**What and for whom**
A floor-standing cabinet that prepares laboratory buffer solutions by itself. It doses powders and liquids, mixes, sets the pH, and hands out filled, labelled bottles. It is for research labs where trained staff still do this by hand.

**Volume, timing and cost**
- 30 a year
- First five in pilot labs within six months of go-ahead; expect changes after each
- Parts and assembly under EUR 30,000 a unit

**What it handles**
- Twelve powders in one-litre GL45 bottles (95 mm across, 195 mm tall), 12 kg in all
- Weighs up to 50 g of powder at a time
- Purified water, four stock liquids, one acid, one base
- Delivers a 1 L bottle (101 x 225 mm) and a 0.5 L bottle (86 x 176 mm), 1.5 kg of solution together
- pH within 0.05
- Warms 1.5 L from 15 to 25 °C in ten minutes
- No carry-over between powders or batches; it cleans itself

**Fit and place**
- Rolls front first through a doorway 900 mm wide and 2,050 mm high; stands at most 900 mm deep
- At most 250 kg empty
- Bottles are taken out between 550 and 1,000 mm above the floor
- 230 V, at most 2,000 W
- 10 mm water hose, 19 mm drain hoses, network socket

**Safety**
- IEC 61010-1, including a 250 N push at the top with the door open
- A 10 L spill stays inside
- Taking out a bottle is safe and does not interrupt dosing of the next batch

**Who makes it**
We cut, fold, weld, machine and paint in house. Suppliers nearby cast, mould, print, spin, extrude, forge, cut gears and assemble circuit boards.

---

**What sets the size**

The doorway limits width to 900 mm and height to 2,050 mm; depth may be 900 mm too. Twelve powder bottles have to fit inside that, above a vessel for 1.5 L, above a bottle that leaves at hand height. Gravity can do the moving: powder falls into the vessel, and solution falls into the bottle. Stations side by side would need transfer pumps and shared lines, all to be washed between batches. I stack them.

From the bottom: wash circuit and stock liquids, bottle handling at 560 mm, mixing chamber over a deck at 985, powders over a deck at 1,350. The powder bottles end at 1,811 mm.

**Twelve powders behind a narrow door**

Each bottle screws into a doser with a 96 mm flange. Twelve in a row need 12 x 96 = 1,152 mm, too wide for the doorway. On a turntable at radius 230 they stand 119 mm apart and sweep a circle of 556 mm, which fits between the posts.

The filled turntable weighs about 21 kg by estimate. Friction in its polymer slewing ring is about 0.2 x 206 N x 0.073 m = 3 N m, and reaching 36°/s in 0.3 s adds about 1 kg m² x 2.1 rad/s² = 2 N m. The geared stepper gives 10 N m. Its holding current replaces a brake.

**One motor for twelve dosers**

A motor on every doser would be simple, but twelve motors and drivers work against the cost aim. Instead one motor rides on a lift. As it rises, a tapered pin sets the table, then a 28-tooth pinion enters the doser's 56-tooth gear. The teeth are pointed so that they find their gaps. The last 4 mm of lift raises a plug off its seat, and the screw can feed.

The gate spring gives about 2.7 N/mm; compressed by 8 mm it pushes with 21 N. With some 2 kg of platform the lift needs about 40 N, and its Tr10 x 2 screw gives 200 N and locks itself. The dosing motor gives 0.16 x 5 x 2 = 1.6 N m at the feed screw before losses. What sticky powders need has to be tested.

Each doser has its own nozzle, which reaches down through the platform. No powder touches a surface used by another until it lands in the weighing dish, and the dish is washed.

**Weighing 50 g, not the whole batch**

Load cells under the chamber would save a mechanism, but they would carry 1.5 kg of liquid as well, thirty times the largest powder dose. A separate dish on a 200 g cell carries only itself, about 55 g, and the powder.

The dish must empty without dusting the cabinet. It goes down into the funnel's mouth and tips there. Its lip swings at radius √(25² + 17²) = 30.2 mm inside a mouth of radius 35. Upside down and lowered further, it covers the funnel while the chamber is washed, and three jets rinse it. Tipping takes at most 0.105 kg x 9.81 x 0.017 m = 0.02 N m plus a little friction; the stepper is rated at 0.25.

**A chamber without crevices**

The chamber is 178 mm across inside and holds about 3.7 L below its dome, so a 1.5 L batch leaves wall free for the spray. A magnetic bar stirs it without a shaft seal. Floor and dome are turned from billet, the wall from pipe, and they are butt-welded through the full wall. PVDF would resist more chemicals, but costs several times as much as polypropylene. Buffers and 70 °C wash water do not need it, so the cost aim decides for PP. A moulded chamber would need tools that every change after a pilot could scrap.

Warming 1.5 L by 10 K takes 63 kJ, or 420 s at 150 W. Ten minutes leave another 27 kJ for the chamber's own heat and losses, so I make the heater no larger.

Below the chamber sits a ball valve of 20 mm bore. With an assumed 500 N on each seat it needs 2 x 500 x 0.1 x 0.02 = 2 N m, against 4 rated. A swivelling pipe then serves bottle, drain and pH storage cup, all at radius 100. Its seal drags with about 82 mm x 0.5 N/mm x 0.013 m = 0.5 N m, an assumed seal load; the geared stepper is rated at 0.8.

**Handing out a bottle while dosing goes on**

Two belts move a carrier with both bottles. Loaded it weighs about 3.1 kg, so at a friction of 0.25 it needs 8 N plus bearing drag, against 20 rated. A sensor looks up between the belts. Two pegs behind each bottle take the push of the labeller.

The port is 316 x 240 mm, from 642 to 882 mm above the floor. A hinged flap would swing at the user or at the bottles, so a shutter slides up instead. It weighs about 2 kg and its screw drive gives 100 N, enough to hurt, so a soft edge stops it from closing on a hand.

One safety circuit for everything would stop dosing whenever the port opens. A second relay cuts only what moves or pours behind the port. Stop button, door and hatches still cut all drives, pumps and heaters.

**Frame, spills and tipping**

The frame is welded from 30 x 30 x 2 steel tube. Bolted profiles need corner brackets where the decks must slide in. Welding scatters, so the rear wall has slots and shims. The decks are 5 mm aluminium; in steel of that thickness the three would add about 30 kg. Two bearers hold up the middle deck, which carries the chamber and helps carry the upper deck.

Rubber kerbs lead spills down to a stainless tray. It holds 641 x 650 x 38 mm, less seven bottles, the wet rack and the feet of its units: about 12 L.

The open door hangs its weight in front. Two fixed feet under the front rail stand 20 mm ahead of the castor centres. Without ballast I estimate 255 N to tip the cabinet. On the castors alone, whose pads can swivel to 34 mm behind the feet, it would lose 200 x 9.81 x 0.034 / 1.85 = 36 N and fail. Feet can be forgotten, so a steel slab of 360 x 285 x 25 mm, about 20 kg, lies under the tray at the rear left, its middle 0.466 m behind them. It adds 20 x 9.81 x 0.466 / 1.85 = 49 N with the feet down; on the castors alone it adds 20 x 9.81 x 0.432 / 1.85 = 46 N, which makes 265 N. Pushed sideways with the door swung right round, about 29 kg hanging 0.74 m from the middle, the cabinet without the slab would tip over its castors at (200 x 0.309 - 29 x 0.74) x 9.81 / 1.85 = 214 N; the slab, set 0.148 m left of the middle, adds 20 x 9.81 x 0.457 / 1.85 = 48 N. If the castor pads are left wound up too, the wheels can swivel to 54 mm behind the feet, and it tips forward at 255 - (200 x 0.054 - 20 x 0.412) x 9.81 / 1.85 = 241 N. The slab is warmed and welded to two rails of the frame, so it can't be left off.

**Making thirty a year**

Nothing here pays for a mould. Sheet parts are laser-cut and bent, most round parts turned, plates laser-cut and tapped. Most bends keep an inside radius of about one thickness, and most holes lie in flat faces. Even the dosers, at 360 a year, are turned. Motors, pumps, probes, bearings, labeller and purifier are bought, on standard faces.

**Wiring, assembly and service**

The electrics stand on a plate from wall to wall that faces the rear, apart from the wet side. Cables climb the rear left corner and tubes the two front corners, with free loops to lift and door.

Each deck is built on the bench. Wet tray, lower and middle decks slide in from the front, the chamber comes down from above, and the upper deck slides in from the rear round it. Walls, roof and door follow. Powders are refilled through the upper side hatch, where a doser slides out of the table with its bottle. The bottle ends at 1,811 mm and the opening at 1,818, close under the roof rail, so it slides out upright. Under an opening that ended at 1,737 it would have to be tilted, and a full one could be dropped there. Stock liquids are reached through the lower one.

**Check against the brief**

- Size: met, 779 x 786 x 1,853 mm over everything that sticks out, within 900 x 900 x 2,050.
- Mass: met, about 220 kg of 250 empty by estimate, with the ballast.
- Hand-out height: met, the port lies from 642 to 882 mm, within 550 to 1,000.
- Hose and network connections: met, a 10 mm coupling, two 19 mm tails and an RJ45 socket.
- Twelve powders, 12 kg: met; feeding sticky ones, and sliding full bottles out close under the roof rail, to be tested.
- 50 g at a time: missed for powders lighter than about 1 g/mL. The dish holds 51 mL, so these take more trips. Will the buyer accept that? If not, dish and funnel mouth must both grow; their sizes have yet to be worked out, and the model doesn't have them.
- Seven liquids: met, each dosed by itself.
- Both bottles, 1.5 kg: met, but the tall one passes the port upright with only 240 - 225 = 15 mm to spare; labelling to be tested.
- pH within 0.05: to be tested. The probes lie in the neck under the stir bar and follow the batch with a lag.
- Warming in ten minutes: 7 minutes without losses, to be tested.
- Carry-over: to be tested. The chamber is one weldment and can only be cleaned in place.
- 2,000 W: met, because the heaters take turns. Together they take 1,650 W, which leaves the 24 V supply 350 W; at its full 320 W output that needs 91 % efficiency. At a common 89 % the total is 2,010 W, so the control never runs both heaters at once; the tank waits while a batch warms, and the most is 1,500 + 320 / 0.89 = 1,860 W.
- Tipping: missed on the wheels, with about 241 N forward and 239 sideways against 250. The slab must grow or the castors move outward; the model has neither yet. With the castor pads down it takes about 304 N forward on the feet, 265 without them and 262 sideways; the last two are too close to call until the masses are weighed and the push is tested. Without the ballast it would take 255, 219 and 214. The cabinet is wheeled with its door shut.
- Other IEC 61010-1 requirements: to be tested.
- 10 L spill: the tray holds about 12 L; that the kerbs lead every spill there is to be tested.
- Bottle out during dosing: dosing goes on, thanks to the separate port relay; the safety of shutter and relay is to be tested.
- 30 a year, and five units in six months: not shown; delivery times and assembly hours have yet to be worked out. Nothing waits for a mould. Motors and brackets are set in line by hand, without dowels, which costs assembly time.
- Cost: not costed; parts and assembly must be priced against the EUR 30,000 before release. One dosing motor, PP and the lack of moulds serve it.

design.py (build123d, millimetres) builds the pieces and their assembly, and ends with product, the parts list, where each made piece names the folder of its shop programs. Its other words: bodies: what moves as one, the first standing still; joins: how the copies of a body hold; joints: a tree, each at 0 in the pose drawn; stops: copies that meet at the end of a range; couples: gears, screws, belts and cables; followers: pushed along until they touch; springs: their two ends; cables: drawn only; order: each copy with the way it comes from, and how far; show: about six seconds of the product at work; yearly: how many are made in a year; spec: the ratings, loads, sizes and flows of such a product; drives: what moves each axis; tools: tool points with their payload. Part 1 of 6:

FILE: design.py
"""Revo: a cabinet that doses, mixes and bottles laboratory buffer solutions."""

import math
from functools import cache

from build123d import *


UP, DOWN, LEFT, RIGHT, FRONT, REAR = (0, 0, 1), (0, 0, -1), (-1, 0, 0), (1, 0, 0), (0, -1, 0), (0, 1, 0)
CUT = Mode.SUBTRACT
PITCH = {3: 0.5, 4: 0.7, 5: 0.8, 6: 1, 8: 1.25, 12: 1.75}
CLEAR = {3: 3.4, 4: 4.5, 5: 5.5, 6: 6.6}
SUNK_HEAD = {4: 8.96, 5: 11.2}  # ISO 10642


def grid(dx, dy, about=(0, 0)):
    return [(about[0] + i * dx, about[1] + k * dy) for i in ((-1, 1) if dx else (0,)) for k in ((-1, 1) if dy else (0,))]


def polar(r, angle, about=(0, 0)):
    return (about[0] + r * math.cos(math.radians(angle)), about[1] + r * math.sin(math.radians(angle)))


def ring(r, count, start=0, about=(0, 0)):
    return [polar(r, start + 360 * k / count, about) for k in range(count)]


def on_z(points, z):
    return [(x, y, z) for x, y in points]


def on_y(points, y):
    return [(x, y, z) for x, z in points]


def on_x(points, x):
    return [(x, y, z) for y, z in points]


# ---------------------------------------------------------------- cabinet
WIDTH, DEPTH, HEIGHT, SKIRT, SKIN = 720, 660, 1850, 100, 1.5
SIDE_X = WIDTH / 2
RETURN = 40  # flanges that wrap the posts
WALL_PLAY, WALL_SLOT = 2, 7.5  # shims and slots take up the scatter of the welded frame
PANEL_SCREW_Z = (170, 600, 1020, 1400, 1790)
HATCH_GAP, HINGE_GAP, PIANO_LENGTH = 2, 4, 400
HATCHES = {  # front and rear edge, lower and upper edge; middles of the pull, the catch and the stop strip
    "upper": dict(y=(253, 428), z=(1160, 1816), pull=(310, 1290), catch=(303, 1653), stop=1370),  # ends close under the roof rail, so that a bottle slides out upright
    "lower": dict(y=(119, 392), z=(200, 678), pull=(195, 440), catch=(169, 275), stop=490),
}
PULL, PULL_POCKET, PULL_CUP, PULL_STUDS = (90, 150), (40, 100), (60, 104), grid(0, 63)
CATCH_DEPTH, CATCH_SCREWS, CATCH_THREAD = 14, grid(0, 13.5), 11
HATCH_STOP, HATCH_SWITCH_Y = (30, 340), -25
COVER_Y, COVER_Z, COVER_STUD_X, COVER_STUD_IN = (465, 622), (700, 1385), 55, 10
COVER_MID = (sum(COVER_Y) / 2, sum(COVER_Z) / 2)
COVER_STUDS = grid(COVER_STUD_X, (COVER_Z[1] - COVER_Z[0]) / 2 - COVER_STUD_IN)
WATER_INLET, INLET_STUDS = (570, 225), grid(0, 24)
INLET_TAIL = 60  # the joint with the hose lies over the tray
SADDLES, SADDLE_SCREWS, SADDLE_THICK = [(78, 1405), (78, 687)], grid(20, 0), 10
SADDLE_HOLES = [(y + u, z + v) for y, z in SADDLES for u, v in SADDLE_SCREWS]
STOP_BUTTON, RESET_BUTTON, SIDE_INTAKE, DOCK, DOCK_LEAD = (90, 1280), (90, 1210), (540, 1060), (250, 1100), (375, 1150)  # on the left wall
MAINS_INLET, NETWORK_SOCKET, DRAIN_OUTLETS, EXHAUST = (-245, 1262), (-150, 880), [(230, 235), (130, 235)], (130, 1230)  # in the rear wall
SOCKET_SCREWS, FAN_SCREWS = grid(0, 36), grid(52.5, 52.5)
ACCESS, ACCESS_OPENING, ACCESS_LAP, ACCESS_SCREWS = (-150, 1103), (320, 190), 18, grid(130, 104)  # in the rear wall, facing breaker, relays and fuses

# Welded frame with three decks
TUBE, TUBE_WALL, TUBE_R = 30, 2, 3
RIVET_HOLE, RIVET_LENGTH = {4: 6, 5: 7}, {4: 11, 5: 12}
CLINCH_HOLE, CLINCH_BODY = {3: 4.2, 4: 5.4, 5: 6.4}, {3: (6.3, 1.5), 4: (7.9, 2), 5: (8.7, 2)}
POST_X, FRONT_Y, REAR_Y = 343, SKIN + TUBE / 2, DEPTH - 2 * SKIN - WALL_PLAY - TUBE / 2
FOOT_THICK, FOOT_WIDTH, CASTOR_IN, CASTOR_STEM = 12, 80, 20, 11
LEVELLER_X, LEVELLER_PAD, LEVELLER_HIGH, BOSS_D, BOSS_HIGH, BOSS_THREAD = 230, 40, 80, 22, 50, 28  # two fixed feet under the front rail take the open door
BEARER_X = 120  # two rails under the middle deck carry the chamber and, through the three panels, the upper deck
BALLAST = (360, 285, 25)  # a steel slab under the tray, at the rear left, keeps the cabinet from tipping with its door open
FRAME_Z = (SKIRT + FOOT_THICK, HEIGHT - SKIN)
TRAY_Z, LOWER_Z, MIDDLE_Z, UPPER_Z, DECK = FRAME_Z[0] + TUBE, 560, 985, 1350, 5
RAIL_TOPS = (TRAY_Z, LOWER_Z - DECK, MIDDLE_Z - DECK, UPPER_Z - DECK, FRAME_Z[1])
DECK_X, DECK_Y, RAIL_SCREW_X = 325, (FRONT_Y - TUBE / 2, REAR_Y + TUBE / 2), 280
RAIL_SCREWS = [(x, y) for x in (-RAIL_SCREW_X, RAIL_SCREW_X) for y in (FRONT_Y, REAR_Y)]
CABLE_WAY, HOSE_WAY, TUBE_WAY, GROMMET_HOLE, GROMMET_BORE = (-282, 552), (-205, 76), (275, 76), 62, 56
WAYS = (CABLE_WAY, HOSE_WAY, TUBE_WAY)
KERB_X, KERB_FRONT, KERB_WIDTH, KERB_HIGH, KERB_R = 324, 24, 6, 10, 8  # a kerb on each deck leads spills down to the tray
DECK_DRAIN, SPILL_HOLES, SPILL_D = (-152, 52), [(0, 170), (175, 530)], 32
STUD_FLANGE, STUD_LENGTH, LUG_THICK, LUG_LENGTH = 1.5, 12, 1.5, 26

# ---------------------------------------------------------------- door and port
DOOR_FRONT, DOOR_BACK, DOOR_SKIN, DOOR_R, DOOR_EDGE_R, DOOR_CAP = -90, -4, 2, 50, 8, 10
DOOR_Z = (SKIRT + DOOR_CAP, HEIGHT - DOOR_CAP)
GASKET, HEAD_GASKET, GASKET_WIDTH = 4.5, 6, 8  # lip seals at their free height; the shut door bends them by 0.5
STILE_WALL, STILE_Y = 3, DOOR_BACK - DOOR_SKIN - TUBE / 2
WINDOW_X, WINDOW_Z, WINDOW_R, PANE_LAP, PANE = 280, (143, 1810), 15, 20, 6
TAPE = 1  # takes up the different expansion of glass and aluminium
PANE_Y = DOOR_FRONT + DOOR_SKIN + TAPE
PANE_BLOCK, PANE_LEDGE, PANE_BLOCK_SCREWS = (30, 22, 28), 8, grid(200, 0, (0, PANE_Y + PANE + 12))
PANE_ROOM, PANE_PLAY = 6, 3.5  # over the pane and round the surround: toughened glass is cut to +-2 (EN 12150)
PANE_Z = (DOOR_Z[0] + PANE_LEDGE, DOOR_Z[1] - PANE_LEDGE - PANE_ROOM)
HINGE_AXIS, HINGE_Z, HINGE_D, KNUCKLE, LEAF, LEAF_SCREWS = (370, -2), (252, 1698), 16, 48, 3.5, (11, 37)
LATCH, STRIKE_THICK, STRIKE_SCREWS = (-300, 16), 3, grid(0, 15, (STILE_Y - 3, MIDDLE_Z + 15))
GRIP, GRIP_THICK, GRIP_ROOM, GRIP_FOOT, GRIP_SCREWS = (STILE_Y, 1120), 30, (24, 104), 12, grid(0, 64)  # on the left edge of the door
PORT_Z, PORT, SURROUND, SURROUND_SPIGOT, SURROUND_PROUD = 762, (316, 240), (356, 276), (338, 252), 7
SURROUND_SCREWS, SURROUND_THREAD, SURROUND_R, SURROUND_EDGE, PORT_CORNER, FIELD_R, FIELD_DEEP = grid(164, 100), 9.5, 8, 3, 5, 6, 3
PORT_PLATE, PORT_PLATE_Y, PORT_PLATE_X, PORT_PLATE_Z = 6, PANE_Y + PANE + TAPE, 200, (-147, 478)
GUIDE_Y, SPIGOT_DEEP = PORT_PLATE_Y + PORT_PLATE, PANE + TAPE
SHUTTER_X, SHUTTER_Z, SHUTTER_THICK, SHUTTER_PLAY, FIELD = 170, (-130, 140), 8, 0.5, (195, 145)
EDGE_HIGH = 20  # a soft safety edge under the shutter, behind the sill
SHUTTER_TRAVEL = PORT[1] / 2 - SHUTTER_Z[0] + EDGE_HIGH  # open, the edge clears the port
SHUTTER_BACK = GUIDE_Y + SHUTTER_PLAY + SHUTTER_THICK
GUIDE_X, GUIDE_THICK, GUIDE_MID, GUIDE_SCREWS = 180, 14.6, (sum(SHUTTER_Z) + SHUTTER_TRAVEL) / 2, (-255, 0, 255)
GUIDE_R, REBATE_OPEN, REBATE_R, SHUTTER_SWITCH = 2, -30, 4.5, (28, 24, 10)
SHUTTER_SCREW_Y, SHUTTER_LEAD, SHUTTER_NUT_HIGH, SHUTTER_NUT_SCREWS = -46, 4, 18, grid(14, 0)
SHUTTER_MOTOR_Z, SHUTTER_BRACKET_SCREWS = PORT_Z + SHUTTER_Z[1] + SHUTTER_TRAVEL + 12, grid(32, 0, (0, 26))
SHUTTER_SCREW, SHUTTER_MOTOR_LENGTH = SHUTTER_TRAVEL + 30, 72

# ---------------------------------------------------------------- standard faces of the drives
NEMA17, NEMA17_SCREWS, NEMA17_THREAD, NEMA17_PILOT, SHAFT = 42, grid(15.5, 15.5), 4.5, 22, 30
NEMA23, NEMA23_SCREWS, NEMA23_PILOT = 57, grid(23.57, 23.57), 38.1
GEARHEAD_SCREWS = ring(14, 4, 45)  # 36 mm planetary gearhead
F03_SCREWS, F03_PILOT = ring(18, 4, 45), 25  # ISO 5211 F03
MODULE, BACKLASH, SMALL_TEETH, LARGE_TEETH, SWIVEL_TEETH = 1, 0.12, 24, 32, 80
DOSING_MODULE, DOSING_TEETH, GATE_TEETH = 1.5, 28, 56
LEAD_WIDTH, LEAD_ANGLE = 4.2, 60  # a vee at the mouth of each gap points the teeth that slide into mesh
PINION_FACE, PINION_LENGTH, PINION_SET, PINION_MOUTH = 10, 18, 14, 0.4
SWITCH_LENGTH, SWITCH_GAP, EYE_LENGTH = 50, 1, 70

# ---------------------------------------------------------------- turntable and dosers
TABLE, TABLE_R, STATION_R, CONTAINERS, TABLE_THICK = (0, 370), 262, 230, 12, 6
AXIS = (TABLE[0], TABLE[1] - STATION_R)  # doser, dish, chamber, valve and swivel stand on this line
PILLAR, PILLAR_D, PILLARS = 200, 25, grid(82, 82)
PEDESTAL_Z, PEDESTAL_THICK, PEDESTAL_X = UPPER_Z + PILLAR, 8, 122
SLEW_Z, SLEW_HIGH, SLEW_FIXED_HIGH = PEDESTAL_Z + PEDESTAL_THICK, 34, 28
SLEW_OUTER, SLEW_INNER, HUB_SCREWS, HOME_R = ring(85, 4, 45), ring(56, 4), ring(17, 4, 45), 110
TABLE_Z, HUB_LENGTH, HUB_SET, KEY_TOP = SLEW_Z + SLEW_HIGH, 25, 7, 7.5
SEAT_D, SEAT_FLATS, SEAT_PLAY, DOSER_SEAT, NECK_SEAT = 44, 40, 0.2, 34, 58
THUMB, THUMB_ROOM = polar(42, -60), 7  # a captive screw on top of the flange, on the side of the hatch; undone, its thread lies in that room
GL45_MAJOR, GL45_MINOR, GL45_PITCH, GL45_ROOT = 45.4, 42.7, 4, 1.3  # DIN 168-1, the female thread; its round root is cut flat
NECK_MAJOR, NECK_CORE, NECK_CREST, NECK_TURNS = 45, 42.3, 1.1, 3  # the GL45 neck of a container
DOSER_Z, CONTAINER_HIGH = TABLE_Z - DOSER_SEAT, 195
STATIONS = [270 + 360 * k / CONTAINERS for k in range(CONTAINERS)]
INDEX_ANGLES, INDEX_D, INDEX_SLOT = [angle + 180 / CONTAINERS for angle in STATIONS], 10, (18, 10.2)
GATE_TEETH_Z, GATE_OPENS, GATE_ROOM, SPRING_SEAT = (7, 15), 4, 4.5, 33
GATE_PIN, GATE_PIN_Z, PIN_PRESS = (3, 30), 3.5, 0.03
NOZZLE_D, NOZZLE_WALL, NOZZLE_CONE, NOZZLE_END, NOZZLE_ROOM = 12, 2, (1, -11), -16, 28  # each gate has its own, and it reaches through the platform
AGITATOR_D, AGITATOR_SOCKET, AGITATOR_THROW, AGITATOR_BEND, AGITATOR_BEND_R, AGITATOR_ENDS = 3, 8, 12, 40, 6, (14, 32)
SPRING_D, SPRING_WIRE, SPRING_FREE, SPRING_COILS = 36, 2.2, 22, 2
AUGER_D, AUGER_CORE, AUGER_LEAD, AUGER_FLIGHTS = 18, 8, 8, (28, 60)
AUGER_CUTTER, AUGER_ROOT, AUGER_START = 50, 4, 21  # the groove is thread-milled: diameter and width of the disc, and its lowest place

# ---------------------------------------------------------------- lift and scale
PLATFORM_Z, PLATFORM_THICK, LIFT_DOWN, LIFT_LEAD = 1542, 8, 76, 2
PLATFORM_TOP = PLATFORM_Z + PLATFORM_THICK
LEAD_SCREW = (AXIS[0], AXIS[1] + 80)
COLUMN_Y, COLUMN_THICK, COLUMN_X, COLUMN_FOOT_SCREWS = 261, 10, 32, grid(20, 0)
BLOCK_HIGH, BLOCK_LENGTH, BLOCK_Z, BLOCK_SCREWS = 16, 42, PLATFORM_Z - 31, grid(12.5, 10)  # size 15 profile rail
BRACKET_BACK, BRACKET_WALL, BRACKET_SHELF, BRACKET_HIGH, BRACKET_X = COLUMN_Y - BLOCK_HIGH, 6, 12, 45, 30
RAIL_Z = (BLOCK_Z - BLOCK_LENGTH / 2 - LIFT_DOWN - 2, BLOCK_Z + BLOCK_LENGTH / 2 + GATE_OPENS)
RAIL_HOLES = [(0, sum(RAIL_Z) / 2 + k * 40) for k in (-1, 0, 1)]
RAIL_FLOOR = 5.5  # under the counterbores of an MGN15 rail
MOTOR_SHELF, MOTOR_SHELF_SCREW_X = 8, 25
LIFT_MOTOR_Z = PLATFORM_Z - BRACKET_HIGH - LIFT_DOWN - MOTOR_SHELF
STOP_SCREWS = grid(9, 0, (0, PEDESTAL_Z + PEDESTAL_THICK / 2))
LIFT_SWITCHES = [(-24, LIFT_MOTOR_Z + 16), (24, PLATFORM_Z - 2)]
NUT_SCREWS, NUT_FLANGE, PLATFORM_SCREWS = grid(12, 0), 8, grid(23, 0, (0, 10))
DOSING_Y = -DOSING_MODULE * (GATE_TEETH + DOSING_TEETH) / 2  # on the table's radius, so that its backlash leaves the centre distance alone
INDEX_PIN = polar(STATION_R, INDEX_ANGLES[0], (0, STATION_R))
LIFT_MESH, LIFT_FLIP = -12, -68  # the index pin is home above the first; the dish turns over at the second, inside the funnel's mouth, and shuts the inlet at the bottom
DISH_Z, DISH_R, DISH_WALL, DISH_RIM, DISH_DEEP, DISH_CORNER = PLATFORM_Z - 32, 25, 0.8, 17, 29, 6
CELL_X, CELL_LENGTH, CELL_SET = 41, 36, 5
PIVOT_X, PIVOT_HEAD, PIVOT_LENGTH, PIVOT_WIRE, PIVOT_SET, LEAD_HOLE = CELL_X + CELL_LENGTH, 15, 55, 34, 49, 4
PIVOT_BLOCK_X, PIVOT_BLOCK, PIVOT_BLOCK_SCREWS = PIVOT_X + PIVOT_HEAD + 1, 12, grid(0, 12)
GUARD_BORE, GUARD_D, GUARD_GAP, GUARD_SCREW, DISH_STOP = 23, 26, 0.4, 10, (4.25, 14.6)
FLIP_PLATE_X, FLIP_PLATE, FLIP_PLATE_SCREWS = 139, 8, grid(0, 8)

# ---------------------------------------------------------------- chamber, valve and pivot pipe
CHAMBER_R, CHAMBER_WALL, FLOOR_SLOPE, POCKET_R, OUTLET_R, INLET_R = 95, 6, 27, 22.5, 10, 13.5
INSIDE_R, VALVE_R = CHAMBER_R - CHAMBER_WALL, 29
LEG, LEG_D, LEGS, SUPPORT_THICK, SUPPORT_X = 140, 18, grid(85, 85), 6, 100
SUPPORT_Z = MIDDLE_Z + LEG
FLOOR_Z, FLOOR_HIGH, FLOOR_LOW, POCKET_FLOOR, FLOOR_SCREWS = SUPPORT_Z + SUPPORT_THICK, 50, 23, 18, ring(83, 4)
SHELL_HIGH, DOME_SKIRT, KNUCKLE_R, CROWN_R, DOME_HIGH, COLLAR_R = 118, 12, 25, 230, 70, 62
DOME_Z = FLOOR_Z + FLOOR_HIGH + SHELL_HIGH
COLLAR_Z, PORT_R, RING_R, RING_FLANGE, RING_LOW, RING_FLAT = DOME_Z + DOME_HIGH, 50, 27, 16, 35, 37
COLLAR_FLAT = (56, 20)  # lets the chamber rise past the lift motor, out of its swivel
FUNNEL_SEAT = DISH_Z - LIFT_DOWN - DISH_RIM - COLLAR_Z - RING_FLANGE
LID_GAP, STEM_GAP, FUNNEL_R = 4.5, 6, 33  # round the upturned dish and under its stem: room for the scatter of the frame, sag and the hot chamber
MOUTH_R, MOUTH_WALL, MOUTH_TOP, MOUTH_FLARE, MOUTH_NOTCH = 35, 2.5, 60, 28, 30  # the funnel's mouth stands round the lip of the tipping dish; its notch passes the stem
DISH_JETS, DISH_JET_D, DISH_JET_Z, DISH_JET_ANGLE, DISH_JET_LENGTH = 3, 1.2, -22, 30, 12
NEEDLE_ANGLES = [255 + 14 * k for k in range(6)]
LEVEL_ANGLE, HEATER_ANGLE, AIR_ANGLE, WATER_ANGLE, OVERFILL_ANGLE, PORT_THREAD = 130, 225, 45, 350, 22.5, 26  # the heater draws out through an empty station; the overfill switch hangs between two jets
JETS, JET_D, JET_Z, HEATER_LENGTH = 8, 1.5, 5.5 - RING_LOW, 211  # the heater reaches into a batch of 0.5 L
STIRRER_R, STIRRER_HIGH, STIRRER_SCREWS, BAR_D, BAR_LENGTH = 75, 15, ring(66, 3, 90), 8, 40
BALL_Z, BALL_R, SEAT_ANGLE, SEAT_FLOAT, SEAT_STEP, CAVITY_R, BODY_LOW = 1058, 20, 40, 0.3, (18.3, 1.6), 21, 26
PROBE_Z, PROBE_X, PROBE_FACE, PROBE_BORE, PROBE_TAIL = 34, 25.5, 26, 12.5, 95
GLAND_D, GLAND_PITCH, GLAND_THREAD, GLAND_CORE = 20.4, 1.411, 11, (19, 13.5)  # PG 13.5 of a 12 mm pH probe
OUTLET_FLANGE, OUTLET_SCREWS = 8, ring(25, 4, 45)
STEM_X, STEM_END, STEM_SEAL, STEM_MOUTH = 15.5, 67, 25, 11.6
ACTUATOR_X, BRACKET_SHEET, ACTUATOR_FOOT_SCREWS = 57, 3, grid(0, 18, (22, 0))
SWIVEL_PLATE, SWIVEL_PLATE_SCREWS, SWIVEL_HOME = 8, grid(42, 55, (0, -27)), polar(28, 215)
SWIVEL_MOTOR = (0, -MODULE * (SWIVEL_TEETH + SMALL_TEETH) / 2)
SWIVEL_Z, SWIVEL_TEETH_Z, SWIVEL_SET, PIPE_SEAT = MIDDLE_Z + SWIVEL_PLATE + 1.5, (3, 11), -17.5, -2.5
SPOUT_R, SPOUT_Z, PIPE_D, PIPE_WALL, PIPE_BEND_R, PIPE_BEND, PIPE_TIP = 100, 872, 12, 1, 24, 75, 20
PIPE_SLOPE = (SPOUT_R - 2 * PIPE_BEND_R * (1 - math.cos(math.radians(PIPE_BEND)))) / math.sin(math.radians(PIPE_BEND))
PIPE_DROP = 2 * PIPE_BEND_R * math.sin(math.radians(PIPE_BEND)) + PIPE_SLOPE * math.cos(math.radians(PIPE_BEND))
PIPE_TOP = SWIVEL_Z + PIPE_SEAT - SPOUT_Z - PIPE_TIP - PIPE_DROP

# ---------------------------------------------------------------- bottle handling
FILL = (AXIS[0], AXIS[1] + SPOUT_R)
ROLLER_Z, ROLLER_D, ROLLER_HALF, DRIVE_ROLLER_Y, IDLER_Y, BELT, BELT_WIDTH = 45, 30, 55.3, 26, 275, 1.5, 100
CENTRE_HOLE, TRACK_X, TRACK_HALF, TRACK_HIGH, TRACK_FOOT, TRACK_FOOT_SCREWS = 3, 57, 300, 80, 200, grid(0, 180, (-18, 0))
DRIVE_BEARING, BEARING_FLANGE, IDLER_BEARING, IDLER_BORE = (8, 16, 5), (18, 1.1), (10, 22, 6), 16  # F688 and 6900
BEARING_SEAT = DRIVE_BEARING[1] - 0.01  # N7
AXLE_D, AXLE_HALF, AXLE_FLATS, AXLE_PLAY = 12, 78, 8, 0.2
TAKE_UP, TAKE_UP_X, LUG_Y, LUG_Z, LUG_REACH = (-6, 3), 72, 297, (30, 58), 24  # two screws draw each idler out until its belt is stretched by 0.2 %, 80 N a run
BED_Y, BED_LENGTH, BED_THICK, BED_SCREW_Y = 146, 200, 12, 80
BED_Z = ROLLER_Z + ROLLER_D / 2 - BED_THICK / 2
END_STOP_Y, END_STOP_Z, END_STOP_D = 292, 73, 10
CARRIER, NEST_Y, NEST_DEEP, BOTTLES = (113, 244, 20), 58, 10, ((101, 225), (86, 176))  # 1 L and 0.5 L, GL45 necks
CARRIER_R, NEST_PLAY, NEST_WINDOW = 8, 2, 16
PEG, PEG_HOLE, PEG_DEEP, PEG_WALL = (8, 80), 7.9, 16, 1.5  # two pegs behind each bottle take the push of the tamp
PEGS = [polar((d + NEST_PLAY + PEG[0]) / 2 + PEG_WALL, angle, (0, y)) for y, (d, _) in zip((-NEST_Y, NEST_Y), BOTTLES) for angle in (135, 225)]
CARRIER_Z = LOWER_Z + ROLLER_Z + ROLLER_D / 2 + BELT
CARRIER_RUN = END_STOP_Y - END_STOP_D / 2 - CARRIER[1] / 2
TRACK_GEAR_X, MAST_X, MAST_HIGH, MAST_EYES, MAST_FOOT_SCREWS = -62, -88, 290, (180, 265), grid(0, 18, (-22, 0))
TRACK_MOTOR_Z = ROLLER_Z - math.sqrt((MODULE * (SMALL_TEETH + LARGE_TEETH) / 2) ** 2 - DRIVE_ROLLER_Y**2)
DRAIN, CUP, STATION_TOP = (AXIS[0] + SPOUT_R, AXIS[1]), (AXIS[0] - SPOUT_R, AXIS[1]), SPOUT_Z - 10
DRAIN_BLOCK, DRAIN_SOCKET, DRAIN_FUNNEL_HIGH, DRAIN_SCREWS, DRAIN_PROBE_Z = 50, 10, 60, grid(0, 18.5), 25
DRAIN_D, DRAIN_WALL, DRAIN_MOUTH, DRAIN_BORE, DRAIN_THREAD = 25, 2.5, 25.1, 18.5, 12
DRAIN_PIPE = STATION_TOP - DRAIN_FUNNEL_HIGH - LOWER_Z - DRAIN_BLOCK + 2 * DRAIN_SOCKET
LABELLER, LABELLER_SCREWS, TAMP_Z, TAMP_STROKE = (191, 305), grid(55, 80), 135, 28
TAMP_FACE, TAMP_PAD, PAD_THICK, PAD_R, PAD_PRESS = -112, (46, 56), 16, 47, 5  # the stroke ends 8 past the small bottle; the foam is hollowed between both radii
ELBOW_DROP, ELBOW_REACH = 22, 45  # the drain leaves close under the deck, over the reservoirs

# ---------------------------------------------------------------- pumps, wash circuit and electrics
BAY_HIGH, PANEL_SHEET = UPPER_Z - DECK - MIDDLE_Z, 2
PUMP_PANEL_X, PUMP_PANEL_Y, PUMP_PANEL_SCREWS = (165, 322), 130, [(190, 152), (297, 152)]
MULTI_PUMP, SYRINGE_PUMPS, PUMP_SCREWS, SYRINGE_SCREWS = (275, 1075), [(193, 1240), (248, 1240)], grid(37, 0), grid(0, 72)  # water; acid and base
STOCK_PANEL_X, STOCK_PANEL_SCREWS = (-PUMP_PANEL_X[1], -PUMP_PANEL_X[0]), [(-x, y) for x, y in PUMP_PANEL_SCREWS]
SINGLE_PUMPS, SINGLE_SCREWS = [(-255, 1036 + 86 * k) for k in range(4)], [(v, u) for u, v in PUMP_SCREWS]  # one for each stock liquid
CHANNEL, PUMP_PORT, MANIFOLD_PORT, SYRINGE_OUT, SYRINGE_STROKE = 16, 40, 56, 16, 30
RACK_SHEET, WET_RACK_X, WET_RACK_Y, WET_RACK_Z = 2, (-310, 20), (45, 615), 165
CAN_RACK_X, CAN_RACK_Y, CAN_RACK_Z, CAN_D, CAN_HIGH = (45, 310), (45, 475), 200, 110, 265
CANS, DETERGENT = [(x, y) for y in (120, 260, 400) for x in (115, 240)], (-70, 120)
HEATER, PURIFIER, WASH_PUMP, INLET_VALVE, INJECTOR, LEAK_SENSOR = (-150, 505), (-235, 190), (-130, 355), (-15, 560), (-60, 245), (175, 570)
HEATER_SCREWS, PURIFIER_SCREWS, WASH_PUMP_SCREWS, SMALL_FOOT_SCREWS = grid(78, 78), grid(45, 108), grid(28, 48), grid(0, 27)
NIPPLE_Z, VALVE_NIPPLE, DETERGENT_NIPPLE, TANK_OVERFLOW, PURIFIER_BRANCH = 20, -18, (10, -26), (100, 245), (22, 287)
# The electrical plate runs from wall to wall and faces the rear: it parts the electrics from the wet bay.
ELECTRICS_X, ELECTRICS_Y, ELECTRICS_SCREWS, PLATE_PASS = 355, 436, grid(250, 0, (0, 418)), (40, 1180)
SUPPLY, SUPPLY_SCREWS, SUPPLY_THREAD, DIN_RAIL, DIN_SCREWS = (-170, 1262), grid(75, 25), 5, (-175, 1090), grid(153, 0)
DIN_UNITS = {  # place, width
    "Heater relay": (-134, 22.5), "Contactor": (-72, 45), "Breaker": (-29, 36), "Safety relay": (2, 22.5), "Port relay": (26, 22.5), "Fill relay": (50, 22.5),
    "Terminal block": (78, 30), "Edge relay": (106, 22.5), "pH amplifier": (132, 22.5),
}
BOARD_THICK, BOARD_R, STANDOFF, BOARD_HOLE_IN = 1.6, 2, 10, 5
BOARDS = {"Motion board": ((140, 100), [(65, 1275), (220, 1275), (220, 1165)]), "Valve board": ((140, 90), [(65, 1090)]), "Sensor board": ((80, 60), [(220, 1075)])}
BOARD_HOLES = {name: grid(size[0] / 2 - BOARD_HOLE_IN, size[1] / 2 - BOARD_HOLE_IN) for name, (size, _) in BOARDS.items()}
BOARD_POSTS = [(x + u, z + v) for name, (_, places) in BOARDS.items() for x, z in places for u, v in BOARD_HOLES[name]]
MOTOR_PLUGS, FEEDBACK_PLUGS = [(-45 + 30 * k, -43) for k in range(4)], [(-48 + 24 * k, 44) for k in range(5)]
MOTION_POWER, MOTION_USB = (-62, -20), (60, 18)
OUTPUT_PLUGS, INPUT_PLUGS = [(-54 + 12 * k, -39) for k in range(10)], [(-52 + 15 * k, 39) for k in range(8)]
VALVE_POWER, VALVE_USB = (-62, 0), (60, 16)
PROBE_PLUGS, SENSOR_LINK = [(-24 + 16 * k, -24) for k in range(4)], (0, 24)
COMPUTER, COMPUTER_SCREWS, DOCK_SCREWS, TABLET = (195, 555), grid(50, 50), grid(60, 0, (0, 10)), (170, 9, 245)
DOCK_SIZE, DOCK_R, DOCK_SLOT, DOCK_MOUTH, DOCK_THREAD = (190, 40, 40), 6, 20, (TABLET[0] + 8, TABLET[1] + 1, 4.2), 13
DRYER, DRYER_SCREWS = (210, 330), grid(40, 40)


# ================================================================ features
def seat(at, way, turn=0):
    """A place whose z points the given way; its x points right if that way is upright, else up."""
    return Location(Plane(at, x_dir=UP if abs(way[2]) < 0.5 else RIGHT, z_dir=way)) * Rot(0, 0, turn)


def facing_front(x, y, z):
    return Location(Plane((x, y, z), x_dir=RIGHT, z_dir=FRONT))


def span(size, middle=0):
    return (middle - size / 2, middle + size / 2)


def corners(points):
    """The edges (start, middle of an arc or None, end) of a closed outline. A third value rounds that corner or, if negative, chamfers it."""
    ends = []
    for before, here, after in zip(points[-1:] + points[:-1], points, points[1:] + points[:1]):
        p, size = Vector(here[:2]), here[2] if len(here) > 2 else 0
        a, b = (Vector(before[:2]) - p).normalized(), (Vector(after[:2]) - p).normalized()
        half = math.radians(a.get_angle(b)) / 2
        back = size / math.tan(half) if size > 0 else -size
        ends.append((p + a * back, p + (a + b).normalized() * (size / math.sin(half) - size) if size > 0 else None, p + b * back))
    edges = [edge for corner, following in zip(ends, ends[1:] + ends[:1]) for edge in (corner, (corner[2], None, following[0]))]
    return [edge for edge in edges if (edge[0] - edge[2]).length > 1e-4]


def outline(points, plane=Plane.XY):
    return plane * Face(Wire([Edge.make_line(a, b) if m is None else Edge.make_three_point_arc(a, m, b) for a, m, b in corners(points)]))


def bent(points, thick, plane=Plane.XY):
    """The section of a bent sheet along its middle line; a third value is the inside radius of that bend, else one thickness."""
    sides = [], []
    for k, point in enumerate(points):
        p = Vector(point[:2])
        ways = [(Vector(b[:2]) - Vector(a[:2])).normalized() for a, b in zip(points[max(k - 1, 0) : k + 1], points[max(k - 1, 0) + 1 : k + 2])]
        across = (ways[0] + ways[-1]).cross(Vector(DOWN)) * (thick / 2 / (1 + ways[0].dot(ways[-1])))
        turn, radius = ways[0].cross(ways[-1]).Z, point[2] if len(point) > 2 else thick
        for side, hand in zip(sides, (1, -1)):
            q = p + across * hand
            side.append((q.X, q.Y, (radius + thick * (turn * hand < 0)) * (len(ways) > 1)))
    return outline(sides[0] + sides[1][::-1], plane)


def block(xs, ys, zs, mode=Mode.ADD, r=0, along="z"):
    """A box between two values on each axis, with the edges along one axis rounded."""
    (x0, x1), (y0, y1), (z0, z1) = sorted(xs), sorted(ys), sorted(zs)
    plane, (u0, u1), (v0, v1), way, length = {
        "z": (Plane.XY.offset(z0), (x0, x1), (y0, y1), UP, z1 - z0),
        "y": (Plane.XZ.offset(-y0), (x0, x1), (z0, z1), REAR, y1 - y0),
        "x": (Plane.YZ.offset(x0), (y0, y1), (z0, z1), RIGHT, x1 - x0),
    }[along]
    extrude(outline([(u0, v0, r), (u1, v0, r), (u1, v1, r), (u0, v1, r)], plane), length, dir=way, mode=mode)


def rods(d, points, way, length, mode=Mode.ADD):
    with Locations(*[seat(p, way) for p in points]):
        Cylinder(d / 2, length, align=(Align.CENTER, Align.CENTER, Align.MIN), mode=mode)


def holes(d, points, way, depth):
    rods(d, points, way, depth, CUT)


def tapped(d, points, way, depth):
    """Blind threads, drilled three pitches deeper."""
    core, deep = (d - PITCH[d]) / 2, depth + 3 * PITCH[d]
    section = outline([(0, 0), (d / 2, 0), (d / 2, depth), (core, depth), (core, deep), (0, deep + 0.6 * core)], Plane.XZ)
    add([seat(p, way) * Solid.revolve(section, 360, Axis.Z) for p in points], mode=CUT)


def countersunk(d, points, way, depth):
    holes(CLEAR[d], points, way, depth)
    with Locations(*[seat(p, way) for p in points]):
        Cone(SUNK_HEAD[d] / 2, 0, SUNK_HEAD[d] / 2, align=(Align.CENTER, Align.CENTER, Align.MIN), mode=CUT)


def turned(profile, mode=Mode.ADD):
    """A profile of (radius, z) points, revolved about z."""
    revolve(outline(profile, Plane.XZ), Axis.Z, mode=mode)


def ring_groove(r, bottom, z, width=2.65):
    return [(r, z - width / 2), (bottom, z - width / 2), (bottom, z + width / 2), (r, z + width / 2)]


def hexagon(across, z0, z1, mode=Mode.ADD):
    extrude(outline(ring(across / math.sqrt(3), 6), Plane.XY.offset(z0)), z1 - z0, dir=UP, mode=mode)


def square_tube(ends, wall, along):
    for size, r, mode in ((TUBE, TUBE_R, Mode.ADD), (TUBE - 2 * wall, max(TUBE_R - wall, 0), CUT)):
        block(*[ends if axis == along else span(size) for axis in "xyz"], mode, r, along)


def tip_radius(teeth, module=MODULE):
    return module * (teeth / 2 + 1)


def tooth_gaps(teeth, z0, z1, module=MODULE):
    """Involute gaps of 20 degrees, with a tooth on +x."""
    pitch = module * teeth / 2
    base, root, top = pitch * math.cos(math.radians(20)), pitch - 1.25 * module, pitch + 1.1 * module
    involute = lambda r: math.degrees(math.tan(a := math.acos(min(base / r, 1))) - a)
    half = lambda r: 90 / teeth + math.degrees(BACKLASH * module / 2 / pitch) + involute(r) - involute(pitch)
    radii = (pitch - 0.95 * module, pitch, top)
    left, right = ([Vector(*polar(r, hand * half(r)), z0) for r in radii] for hand in (1, -1))
    gap = Face(Wire([Edge.make_three_point_arc(*left), Edge.make_line(left[2], right[2]), Edge.make_three_point_arc(*right[::-1]), Edge.make_three_point_arc(right[0], (root, 0, z0), left[0])]))
    extrude([Rot(0, 0, (k + 0.5) * 360 / teeth) * gap for k in range(teeth)], z1 - z0, dir=UP, mode=CUT)


LEAD_DEEP = LEAD_WIDTH / 2 / math.tan(math.radians(LEAD_ANGLE / 2))


def lead_run(teeth):
    """The radii between which a vee runs along its gap."""
    return DOSING_MODULE * (teeth / 2 - 0.5), tip_radius(teeth, DOSING_MODULE) + 0.2


def tooth_leads(teeth, z, hand):
    """Points the teeth of the face at z, which looks up (1) or down (-1)."""
    (start, end), half, tip = lead_run(teeth), LEAD_WIDTH / 2, (0, -LEAD_DEEP)
    vee = Solid.extrude(outline([(-half, 0), tip, (half, 0)], Plane.YZ), (end - start, 0, 0))
    nose = Solid.revolve(outline([(0, 0), tip, (half, 0)], Plane.YZ), 180, Axis.Z)
    lead = seat((start, 0, z), (0, 0, hand)) * vee.fuse(nose).solid()
    add([Rot(0, 0, (k + 0.5) * 360 / teeth) * lead for k in range(teeth)], mode=CUT)


def slots(points, y0, y1, upright):
    """Slots for M4 screws along y."""
    for x, z in points:
        sizes = (CLEAR[4], WALL_SLOT) if upright else (WALL_SLOT, CLEAR[4])
        block(span(sizes[0], x), (y0, y1), span(sizes[1], z), CUT, r=CLEAR[4] / 2, along="y")


def meshing(teeth, turn, bearing, other):
    """The turn of a second gear that stands at that bearing from the first."""
    return (bearing + 180 + 180 / other + (bearing - turn) * teeth / other) % (360 / other)


# ================================================================ frame
@cache
def make_post():
    with BuildPart() as p:
        square_tube((0, FRAME_Z[1] - FRAME_Z[0]), TUBE_WALL, "z")
        holes(RIVET_HOLE[4], [(0, -TUBE / 2, z - FRAME_Z[0]) for z in PANEL_SCREW_Z], REAR, TUBE_WALL)
    return p.part


def make_hinge_post():
    with BuildPart() as p:
        add(make_post())
        holes(RIVET_HOLE[5], [(0, -TUBE / 2, z - down - FRAME_Z[0]) for z in HINGE_Z for down in LEAF_SCREWS], REAR, TUBE_WALL)
    return p.part


@cache
def make_cross_rail():
    with BuildPart() as p:
        square_tube(span(2 * POST_X - TUBE), TUBE_WALL, "x")
        holes(RIVET_HOLE[5], on_z(grid(RAIL_SCREW_X, 0), TUBE / 2), DOWN, TUBE_WALL)
    return p.part


@cache
def make_side_rail():
    with BuildPart() as p:
        square_tube(span(REAR_Y - FRONT_Y - TUBE), TUBE_WALL, "y")
        holes(3.5, [(0, 0, -TUBE / 2)], UP, TUBE_WALL)  # vent for welding
    return p.part


@cache
def make_foot_plate():
    near, far = -TUBE / 2, FOOT_WIDTH - TUBE / 2
    with BuildPart() as p:
        extrude(outline([(near, near, TUBE_R), (far, near, 3), (far, far, 27), (near, far, 3)]), FOOT_THICK, dir=UP)
        holes(12, [(CASTOR_IN, CASTOR_IN, 0)], UP, FOOT_THICK)
    return p.part


@cache
def make_foot_boss():
    with BuildPart() as p:
        turned(post_profile(BOSS_D, BOSS_HIGH))
        tapped(12, [(0, 0, 0)], UP, BOSS_THREAD)
    return p.part


def make_ballast():  # fits into the corner of two rails
    with BuildPart() as p:
        block((0, BALLAST[0]), (-BALLAST[1], 0), span(BALLAST[2]), r=4)
    return p.part


def deck_plate():
    block((-DECK_X, DECK_X), DECK_Y, (-DECK, 0), r=4)
    holes(CLEAR[5], on_z(RAIL_SCREWS, 0), DOWN, DECK)
    holes(GROMMET_HOLE, on_z(WAYS, 0), DOWN, DECK)


def moved(points, by):
    return [(x + by[0], y + by[1]) for x, y in points]


TRACK_SCREWS = [(FILL[0] + hand * (TRACK_X + x), FILL[1] + y) for hand in (1, -1) for x, y in TRACK_FOOT_SCREWS]
MAST_SCREWS = moved(MAST_FOOT_SCREWS, (MAST_X - BRACKET_SHEET, FILL[1]))
LOWER_DECK_SCREWS = TRACK_SCREWS + MAST_SCREWS + moved(LABELLER_SCREWS, LABELLER)
ACTUATOR_SCREWS = moved(ACTUATOR_FOOT_SCREWS, (ACTUATOR_X, AXIS[1]))
LATCH_SCREWS = grid(0, 7, (LATCH[0], LATCH[1] + 37))
BAY_SCREWS = PUMP_PANEL_SCREWS + STOCK_PANEL_SCREWS + ELECTRICS_SCREWS
MIDDLE_DECK_SCREWS = BAY_SCREWS + moved(COMPUTER_SCREWS, COMPUTER) + LATCH_SCREWS
COLUMN_SCREWS = moved(COLUMN_FOOT_SCREWS, (0, COLUMN_Y + COLUMN_THICK / 2))


def make_lower_deck():
    with BuildPart() as p:
        deck_plate()
        holes(CLEAR[5], on_z(LOWER_DECK_SCREWS + moved(DRAIN_SCREWS, DRAIN), 0), DOWN, DECK)
        holes(CLEAR[6], [(*CUP, 0)], DOWN, DECK)
        holes(26, [(*DRAIN, 0)], DOWN, DECK)
        holes(12, [(*FILL, 0)], DOWN, DECK)  # M12 x 1 for the bottle sensor
        holes(SPILL_D, on_z(SPILL_HOLES + [DECK_DRAIN], 0), DOWN, DECK)
    return p.part


def make_middle_deck():
    with BuildPart() as p:
        deck_plate()
        block(span(64, AXIS[0]), (AXIS[1] - 82, AXIS[1] + 20), (-DECK, 0), CUT, r=6)  # swivel and its motor
        holes(5, on_z(moved(SWIVEL_PLATE_SCREWS, AXIS), 0), DOWN, DECK)
        holes(CLEAR[5], on_z(MIDDLE_DECK_SCREWS, 0), DOWN, DECK)
        holes(CLEAR[6], on_z(ACTUATOR_SCREWS, 0), DOWN, DECK)  # wide: the actuator finds its place on the stem before these screws go in
        holes(CLEAR[6], on_z(moved(LEGS, AXIS), 0), DOWN, DECK)
        holes(20, [(*DECK_DRAIN, 0)], DOWN, DECK)  # M20 x 1.5 for the deck drain
    return p.part


CHAMBER_ROOM = CHAMBER_R + 7


def make_upper_deck():
    with BuildPart() as p:
        deck_plate()
        block(span(2 * CHAMBER_ROOM, AXIS[0]), (-60, AXIS[1] + CHAMBER_ROOM), (-DECK, 0), CUT, r=50)  # slides round the chamber
        holes(CLEAR[5], on_z(COLUMN_SCREWS + BAY_SCREWS + moved(DRYER_SCREWS, DRYER), 0), DOWN, DECK)
        holes(CLEAR[6], on_z(moved(PILLARS, TABLE), 0), DOWN, DECK)
    return p.part


def kerb(rear, jog=None):
    """A strip round the wet part of a deck; it may step in at the front left corner."""
    for inset, mode in ((0, Mode.ADD), (KERB_WIDTH, CUT)):
        x, y0, y1, r = KERB_X - inset, KERB_FRONT + inset, rear - inset, KERB_R - inset
        left = [(-x, jog[1] + inset, r), (jog[0] + inset, jog[1] + inset, KERB_R - KERB_WIDTH + inset), (jog[0] + inset, y0, r)] if jog else [(-x, y0, r)]
        extrude(outline(left + [(x, y0, r), (x, y1, r), (-x, y1, r)]), KERB_HIGH, dir=UP, mode=mode)


def make_lower_kerb():
    with BuildPart() as p:
        kerb(REAR_Y - 9)
    return p.part


def make_middle_kerb():  # passes behind the door lock and ahead of the electrics
    with BuildPart() as p:
        kerb(ELECTRICS_Y - 32, (LATCH[0] + 16, LATCH[1] + 56))
    return p.part


def make_upper_kerb():  # drains past the chamber to the middle deck
    with BuildPart() as p:
        kerb(AXIS[1] + CHAMBER_ROOM + 2 * KERB_WIDTH)
        block(span(2 * CHAMBER_ROOM, AXIS[0]), (0, AXIS[1]), (0, KERB_HIGH), CUT)
    return p.part


def make_drip_tray():
    x, (y0, y1), high, bend = DECK_X - 3 - SKIN / 2, (DECK_Y[0] + SKIN / 2, DECK_Y[1] - SKIN / 2), 40, 2.5 * SKIN
    with BuildPart() as p:
        extrude(bent([(-x, high), (-x, SKIN / 2), (x, SKIN / 2), (x, high)], SKIN, Plane.XZ.offset(-y0 - bend)), y1 - y0 - 2 * bend, dir=REAR)
        extrude(bent([(y0, high), (y0, SKIN / 2), (y1, SKIN / 2), (y1, high)], SKIN, Plane.YZ.offset(bend - x)), 2 * (x - bend), dir=RIGHT)  # the corner reliefs are welded shut, but drawn open
        holes(CLEAR[5], on_z(RAIL_SCREWS, 0), UP, SKIN)
    return p.part


def rack(xs, ys, high):
    x0, x1, top = xs[0] + RACK_SHEET / 2, xs[1] - RACK_SHEET / 2, high - RACK_SHEET / 2
    extrude(bent([(x0, 0), (x0, top), (x1, top), (x1, 0)], RACK_SHEET, Plane.XZ.offset(-ys[0])), ys[1] - ys[0], dir=REAR)


WET_SCREWS = moved(HEATER_SCREWS, HEATER) + moved(PURIFIER_SCREWS, PURIFIER) + moved(WASH_PUMP_SCREWS, WASH_PUMP) + moved(SMALL_FOOT_SCREWS, INLET_VALVE) + moved(SMALL_FOOT_SCREWS, INJECTOR)
TRAY_FLOOR = TRAY_Z + SKIN


def make_wet_rack():
    high = WET_RACK_Z - TRAY_FLOOR
    with BuildPart() as p:
        rack(WET_RACK_X, WET_RACK_Y, high)
        holes(CLINCH_HOLE[5], on_z(WET_SCREWS, high), DOWN, RACK_SHEET)
        holes(CAN_D + 2, [(*DETERGENT, high)], DOWN, RACK_SHEET)
    return p.part


def make_reservoir_rack():
    high = CAN_RACK_Z - TRAY_FLOOR
    with BuildPart() as p:
        rack(CAN_RACK_X, CAN_RACK_Y, high)
        holes(CAN_D + 2, on_z(CANS, high), DOWN, RACK_SHEET)
    return p.part

# ================================================================ walls
def side_sheet(hand):
    """A wall whose outer face is x = 0; its flanges wrap the front and rear posts."""
    x, lip, y0, y1 = -hand * SKIN / 2, -hand * RETURN, SKIN / 2, DEPTH - 1.5 * SKIN
    extrude(bent([(lip, y0), (x, y0, TUBE_R), (x, y1, TUBE_R), (lip, y1)], SKIN, Plane.XY.offset(SKIRT)), HEIGHT - SKIRT, dir=UP)
    screws = [(hand * (POST_X - SIDE_X), z) for z in PANEL_SCREW_Z]
    holes(CLEAR[4], on_y(screws, 0), REAR, SKIN)
    slots(screws, DEPTH - RETURN, DEPTH, upright=True)


def make_right_panel():
    sheet = (-SKIN, 0)
    with BuildPart() as p:
        side_sheet(1)
        holes(CLEAR[5], [(POST_X - SIDE_X, 0, z - down) for z in HINGE_Z for down in LEAF_SCREWS], REAR, SKIN)
        for hatch in HATCHES.values():
            (y0, y1), (z0, z1) = hatch["y"], hatch["z"]
            block(sheet, (y0 - HATCH_GAP, y1 + HINGE_GAP), (z0 - HATCH_GAP, z1 + HATCH_GAP), CUT, r=2, along="x")
        block(sheet, (COVER_Y[0] - 1, COVER_Y[1] + 1), (COVER_Z[0] - HATCH_GAP, COVER_Z[1] + HATCH_GAP), CUT, r=2, along="x")
        holes(CLEAR[3], on_x(SADDLE_HOLES, 0), LEFT, SKIN)
        holes(21, on_x([WATER_INLET], 0), LEFT, SKIN)
        holes(CLEAR[4], on_x(moved(INLET_STUDS, WATER_INLET), 0), LEFT, SKIN)
    return p.part


def make_left_panel():
    with BuildPart() as p:
        side_sheet(-1)
        holes(22.5, on_x([STOP_BUTTON, RESET_BUTTON], 0), RIGHT, SKIN)
        holes(CLEAR[5], on_x(moved(DOCK_SCREWS, DOCK), 0), RIGHT, SKIN)
        holes(12, on_x([DOCK_LEAD], 0), RIGHT, SKIN)
        with BuildSketch(Plane.YZ):  # intake beside the power supply
            with Locations(SIDE_INTAKE):
                with GridLocations(0, 10, 1, 9):
                    SlotOverall(90, 5)
        extrude(amount=SKIN, mode=CUT)
    return p.part


REAR_SOCKET_SCREWS = [point for socket in (MAINS_INLET, NETWORK_SOCKET, *DRAIN_OUTLETS) for point in moved(SOCKET_SCREWS, socket)]


def make_rear_panel():
    sheet = (-SKIN, 0)
    with BuildPart() as p:
        block(span(WIDTH - 4 * SKIN), sheet, (SKIRT, HEIGHT), r=2, along="y")
        slots([(x, z) for x in (-POST_X, POST_X) for z in PANEL_SCREW_Z], *sheet, upright=False)
        holes(CLEAR[4], on_y(moved(FAN_SCREWS, EXHAUST), 0), FRONT, SKIN)
        holes(CLINCH_HOLE[3], on_y(REAR_SOCKET_SCREWS, 0), FRONT, SKIN)
        block(span(29, MAINS_INLET[0]), sheet, span(59, MAINS_INLET[1]), CUT, r=2, along="y")
        holes(24, on_y([NETWORK_SOCKET, *DRAIN_OUTLETS], 0), FRONT, SKIN)
        block(span(ACCESS_OPENING[0], ACCESS[0]), sheet, span(ACCESS_OPENING[1], ACCESS[1]), CUT, r=8, along="y")
        holes(CLINCH_HOLE[4], on_y(moved(ACCESS_SCREWS, ACCESS), 0), FRONT, SKIN)
        with BuildSketch(Plane.XZ):  # exhaust grille and intake of the electrics, and vents at the heater and over the chamber
            with Locations(EXHAUST, (200, MIDDLE_Z + 75), (HEATER[0], 400), (0, UPPER_Z + 130)):
                with GridLocations(0, 10, 1, 9):
                    SlotOverall(90, 5)
        extrude(amount=SKIN, mode=CUT)
    return p.part


def make_access_cover():  # comes off from outside
    with BuildPart() as p:
        block(span(ACCESS_OPENING[0] + 2 * ACCESS_LAP), (-SKIN, 0), span(ACCESS_OPENING[1] + 2 * ACCESS_LAP), r=8, along="y")
        holes(CLEAR[4], on_y(ACCESS_SCREWS, 0), FRONT, SKIN)
        with BuildSketch(Plane.XZ):  # intake
            with GridLocations(0, 10, 1, 9):
                SlotOverall(90, 5)
        extrude(amount=SKIN, mode=CUT)
    return p.part


def make_top_panel():
    with BuildPart() as p:
        block(span(2 * POST_X + TUBE), DECK_Y, (0, SKIN), r=TUBE_R + 1)
        holes(CLEAR[5], on_z(RAIL_SCREWS, 0), UP, SKIN)
    return p.part


def hatch_sheet(hatch):
    block((-SKIN, 0), hatch["y"], hatch["z"], r=1.5, along="x")
    block((-SKIN, 0), span(PULL_CUP[0] + 1, hatch["pull"][0]), span(PULL_CUP[1] + 1, hatch["pull"][1]), CUT, r=3, along="x")
    holes(CLEAR[4], on_x(moved(PULL_STUDS, hatch["pull"]) + moved(CATCH_SCREWS, hatch["catch"]), 0), LEFT, SKIN)


def make_upper_hatch():
    with BuildPart() as p:
        hatch_sheet(HATCHES["upper"])
    return p.part


def make_lower_hatch():
    with BuildPart() as p:
        hatch_sheet(HATCHES["lower"])
    return p.part


@cache
def make_hatch_strike():  # the magnet of the catch shuts on it
    foot, arm = -SKIN / 2, -CATCH_DEPTH - SKIN / 2
    with BuildPart() as p:
        extrude(bent([(foot, -80), (foot, -58), (arm, -58), (arm, 12)], SKIN), 30, both=True)
        holes(8.5, [(-CATCH_DEPTH, HATCH_SWITCH_Y, 0)], LEFT, SKIN)  # interlock switch
    return p.part


@cache
def make_hatch_stop():  # spot-welded behind the wall, it takes a push on the hatch
    with BuildPart() as p:
        block((-SKIN, 0), span(HATCH_STOP[0]), span(HATCH_STOP[1]), r=3, along="x")
    return p.part


def make_service_cover():
    with BuildPart() as p:
        block((-SKIN, 0), span(COVER_Y[1] - COVER_Y[0]), span(COVER_Z[1] - COVER_Z[0]), r=1.5, along="x")
        holes(3, on_x(COVER_STUDS, 0), LEFT, SKIN)  # flush clinch studs
    return p.part


@cache
def make_cover_strip():  # spot-welded behind the wall
    with BuildPart() as p:
        block((-SKIN, 0), span(COVER_Y[1] - COVER_Y[0]), (-8, 32), r=3, along="x")
        holes(CLEAR[3], on_x(grid(COVER_STUD_X, 0), 0), LEFT, SKIN)
    return p.part


# ================================================================ door
def make_door_skin():
    x, front, back, lip = SIDE_X - DOOR_SKIN / 2, DOOR_FRONT + DOOR_SKIN / 2, DOOR_BACK - DOOR_SKIN / 2, SIDE_X - RETURN
    corner = DOOR_R - DOOR_SKIN
    with BuildPart() as p:
        section = [(-lip, back), (-x, back, TUBE_R), (-x, front, corner), (x, front, corner), (x, back, TUBE_R), (lip, back)]
        extrude(bent(section, DOOR_SKIN, Plane.XY.offset(DOOR_Z[0])), DOOR_Z[1] - DOOR_Z[0], dir=UP)
        block((-WINDOW_X, WINDOW_X), (DOOR_FRONT, DOOR_FRONT + DOOR_SKIN), WINDOW_Z, CUT, r=WINDOW_R, along="y")
        holes(CLEAR[5], [(POST_X, DOOR_BACK, z + up) for z in HINGE_Z for up in LEAF_SCREWS], FRONT, DOOR_SKIN)
        holes(CLEAR[4], on_x(moved(GRIP_SCREWS, GRIP), -SIDE_X), RIGHT, DOOR_SKIN)
    return p.part


@cache
def make_door_cap():  # welded on and dressed flush with the skin
    plan = lambda back_r: [(-SIDE_X, DOOR_BACK, back_r), (-SIDE_X, DOOR_FRONT, DOOR_R), (SIDE_X, DOOR_FRONT, DOOR_R), (SIDE_X, DOOR_BACK, back_r)]
    with BuildPart() as p:
        extrude(outline(plan(0)), DOOR_CAP, dir=UP)
        fillet(p.edges().group_by(Axis.Z)[-1].sort_by(Axis.Y)[:-1], DOOR_EDGE_R)
        extrude(outline(plan(TUBE_R + DOOR_SKIN)), DOOR_CAP, dir=UP, mode=Mode.INTERSECT)
        holes(5, on_z(PANE_BLOCK_SCREWS, 0), UP, DOOR_CAP)
    return p.part


@cache
def make_pane_block():  # its ledge carries the pane, and its lip stands behind it
    with BuildPart() as p:
        block(span(PANE_BLOCK[0]), (-PANE, PANE_BLOCK[1]), (0, PANE_BLOCK[2]))
        block(span(PANE_BLOCK[0]), (-PANE, 0), (PANE_LEDGE, PANE_BLOCK[2]), CUT)
        holes(CLEAR[5], [(0, PANE_BLOCK_SCREWS[0][1] - PANE_Y - PANE, 0)], UP, PANE_BLOCK[2])
    return p.part


def make_hinge_stile():
    with BuildPart() as p:
        square_tube((0, DOOR_Z[1] - DOOR_Z[0]), STILE_WALL, "z")
        holes(RIVET_HOLE[5], [(0, TUBE / 2, z + up - DOOR_Z[0]) for z in HINGE_Z for up in LEAF_SCREWS], FRONT, STILE_WALL)
    return p.part
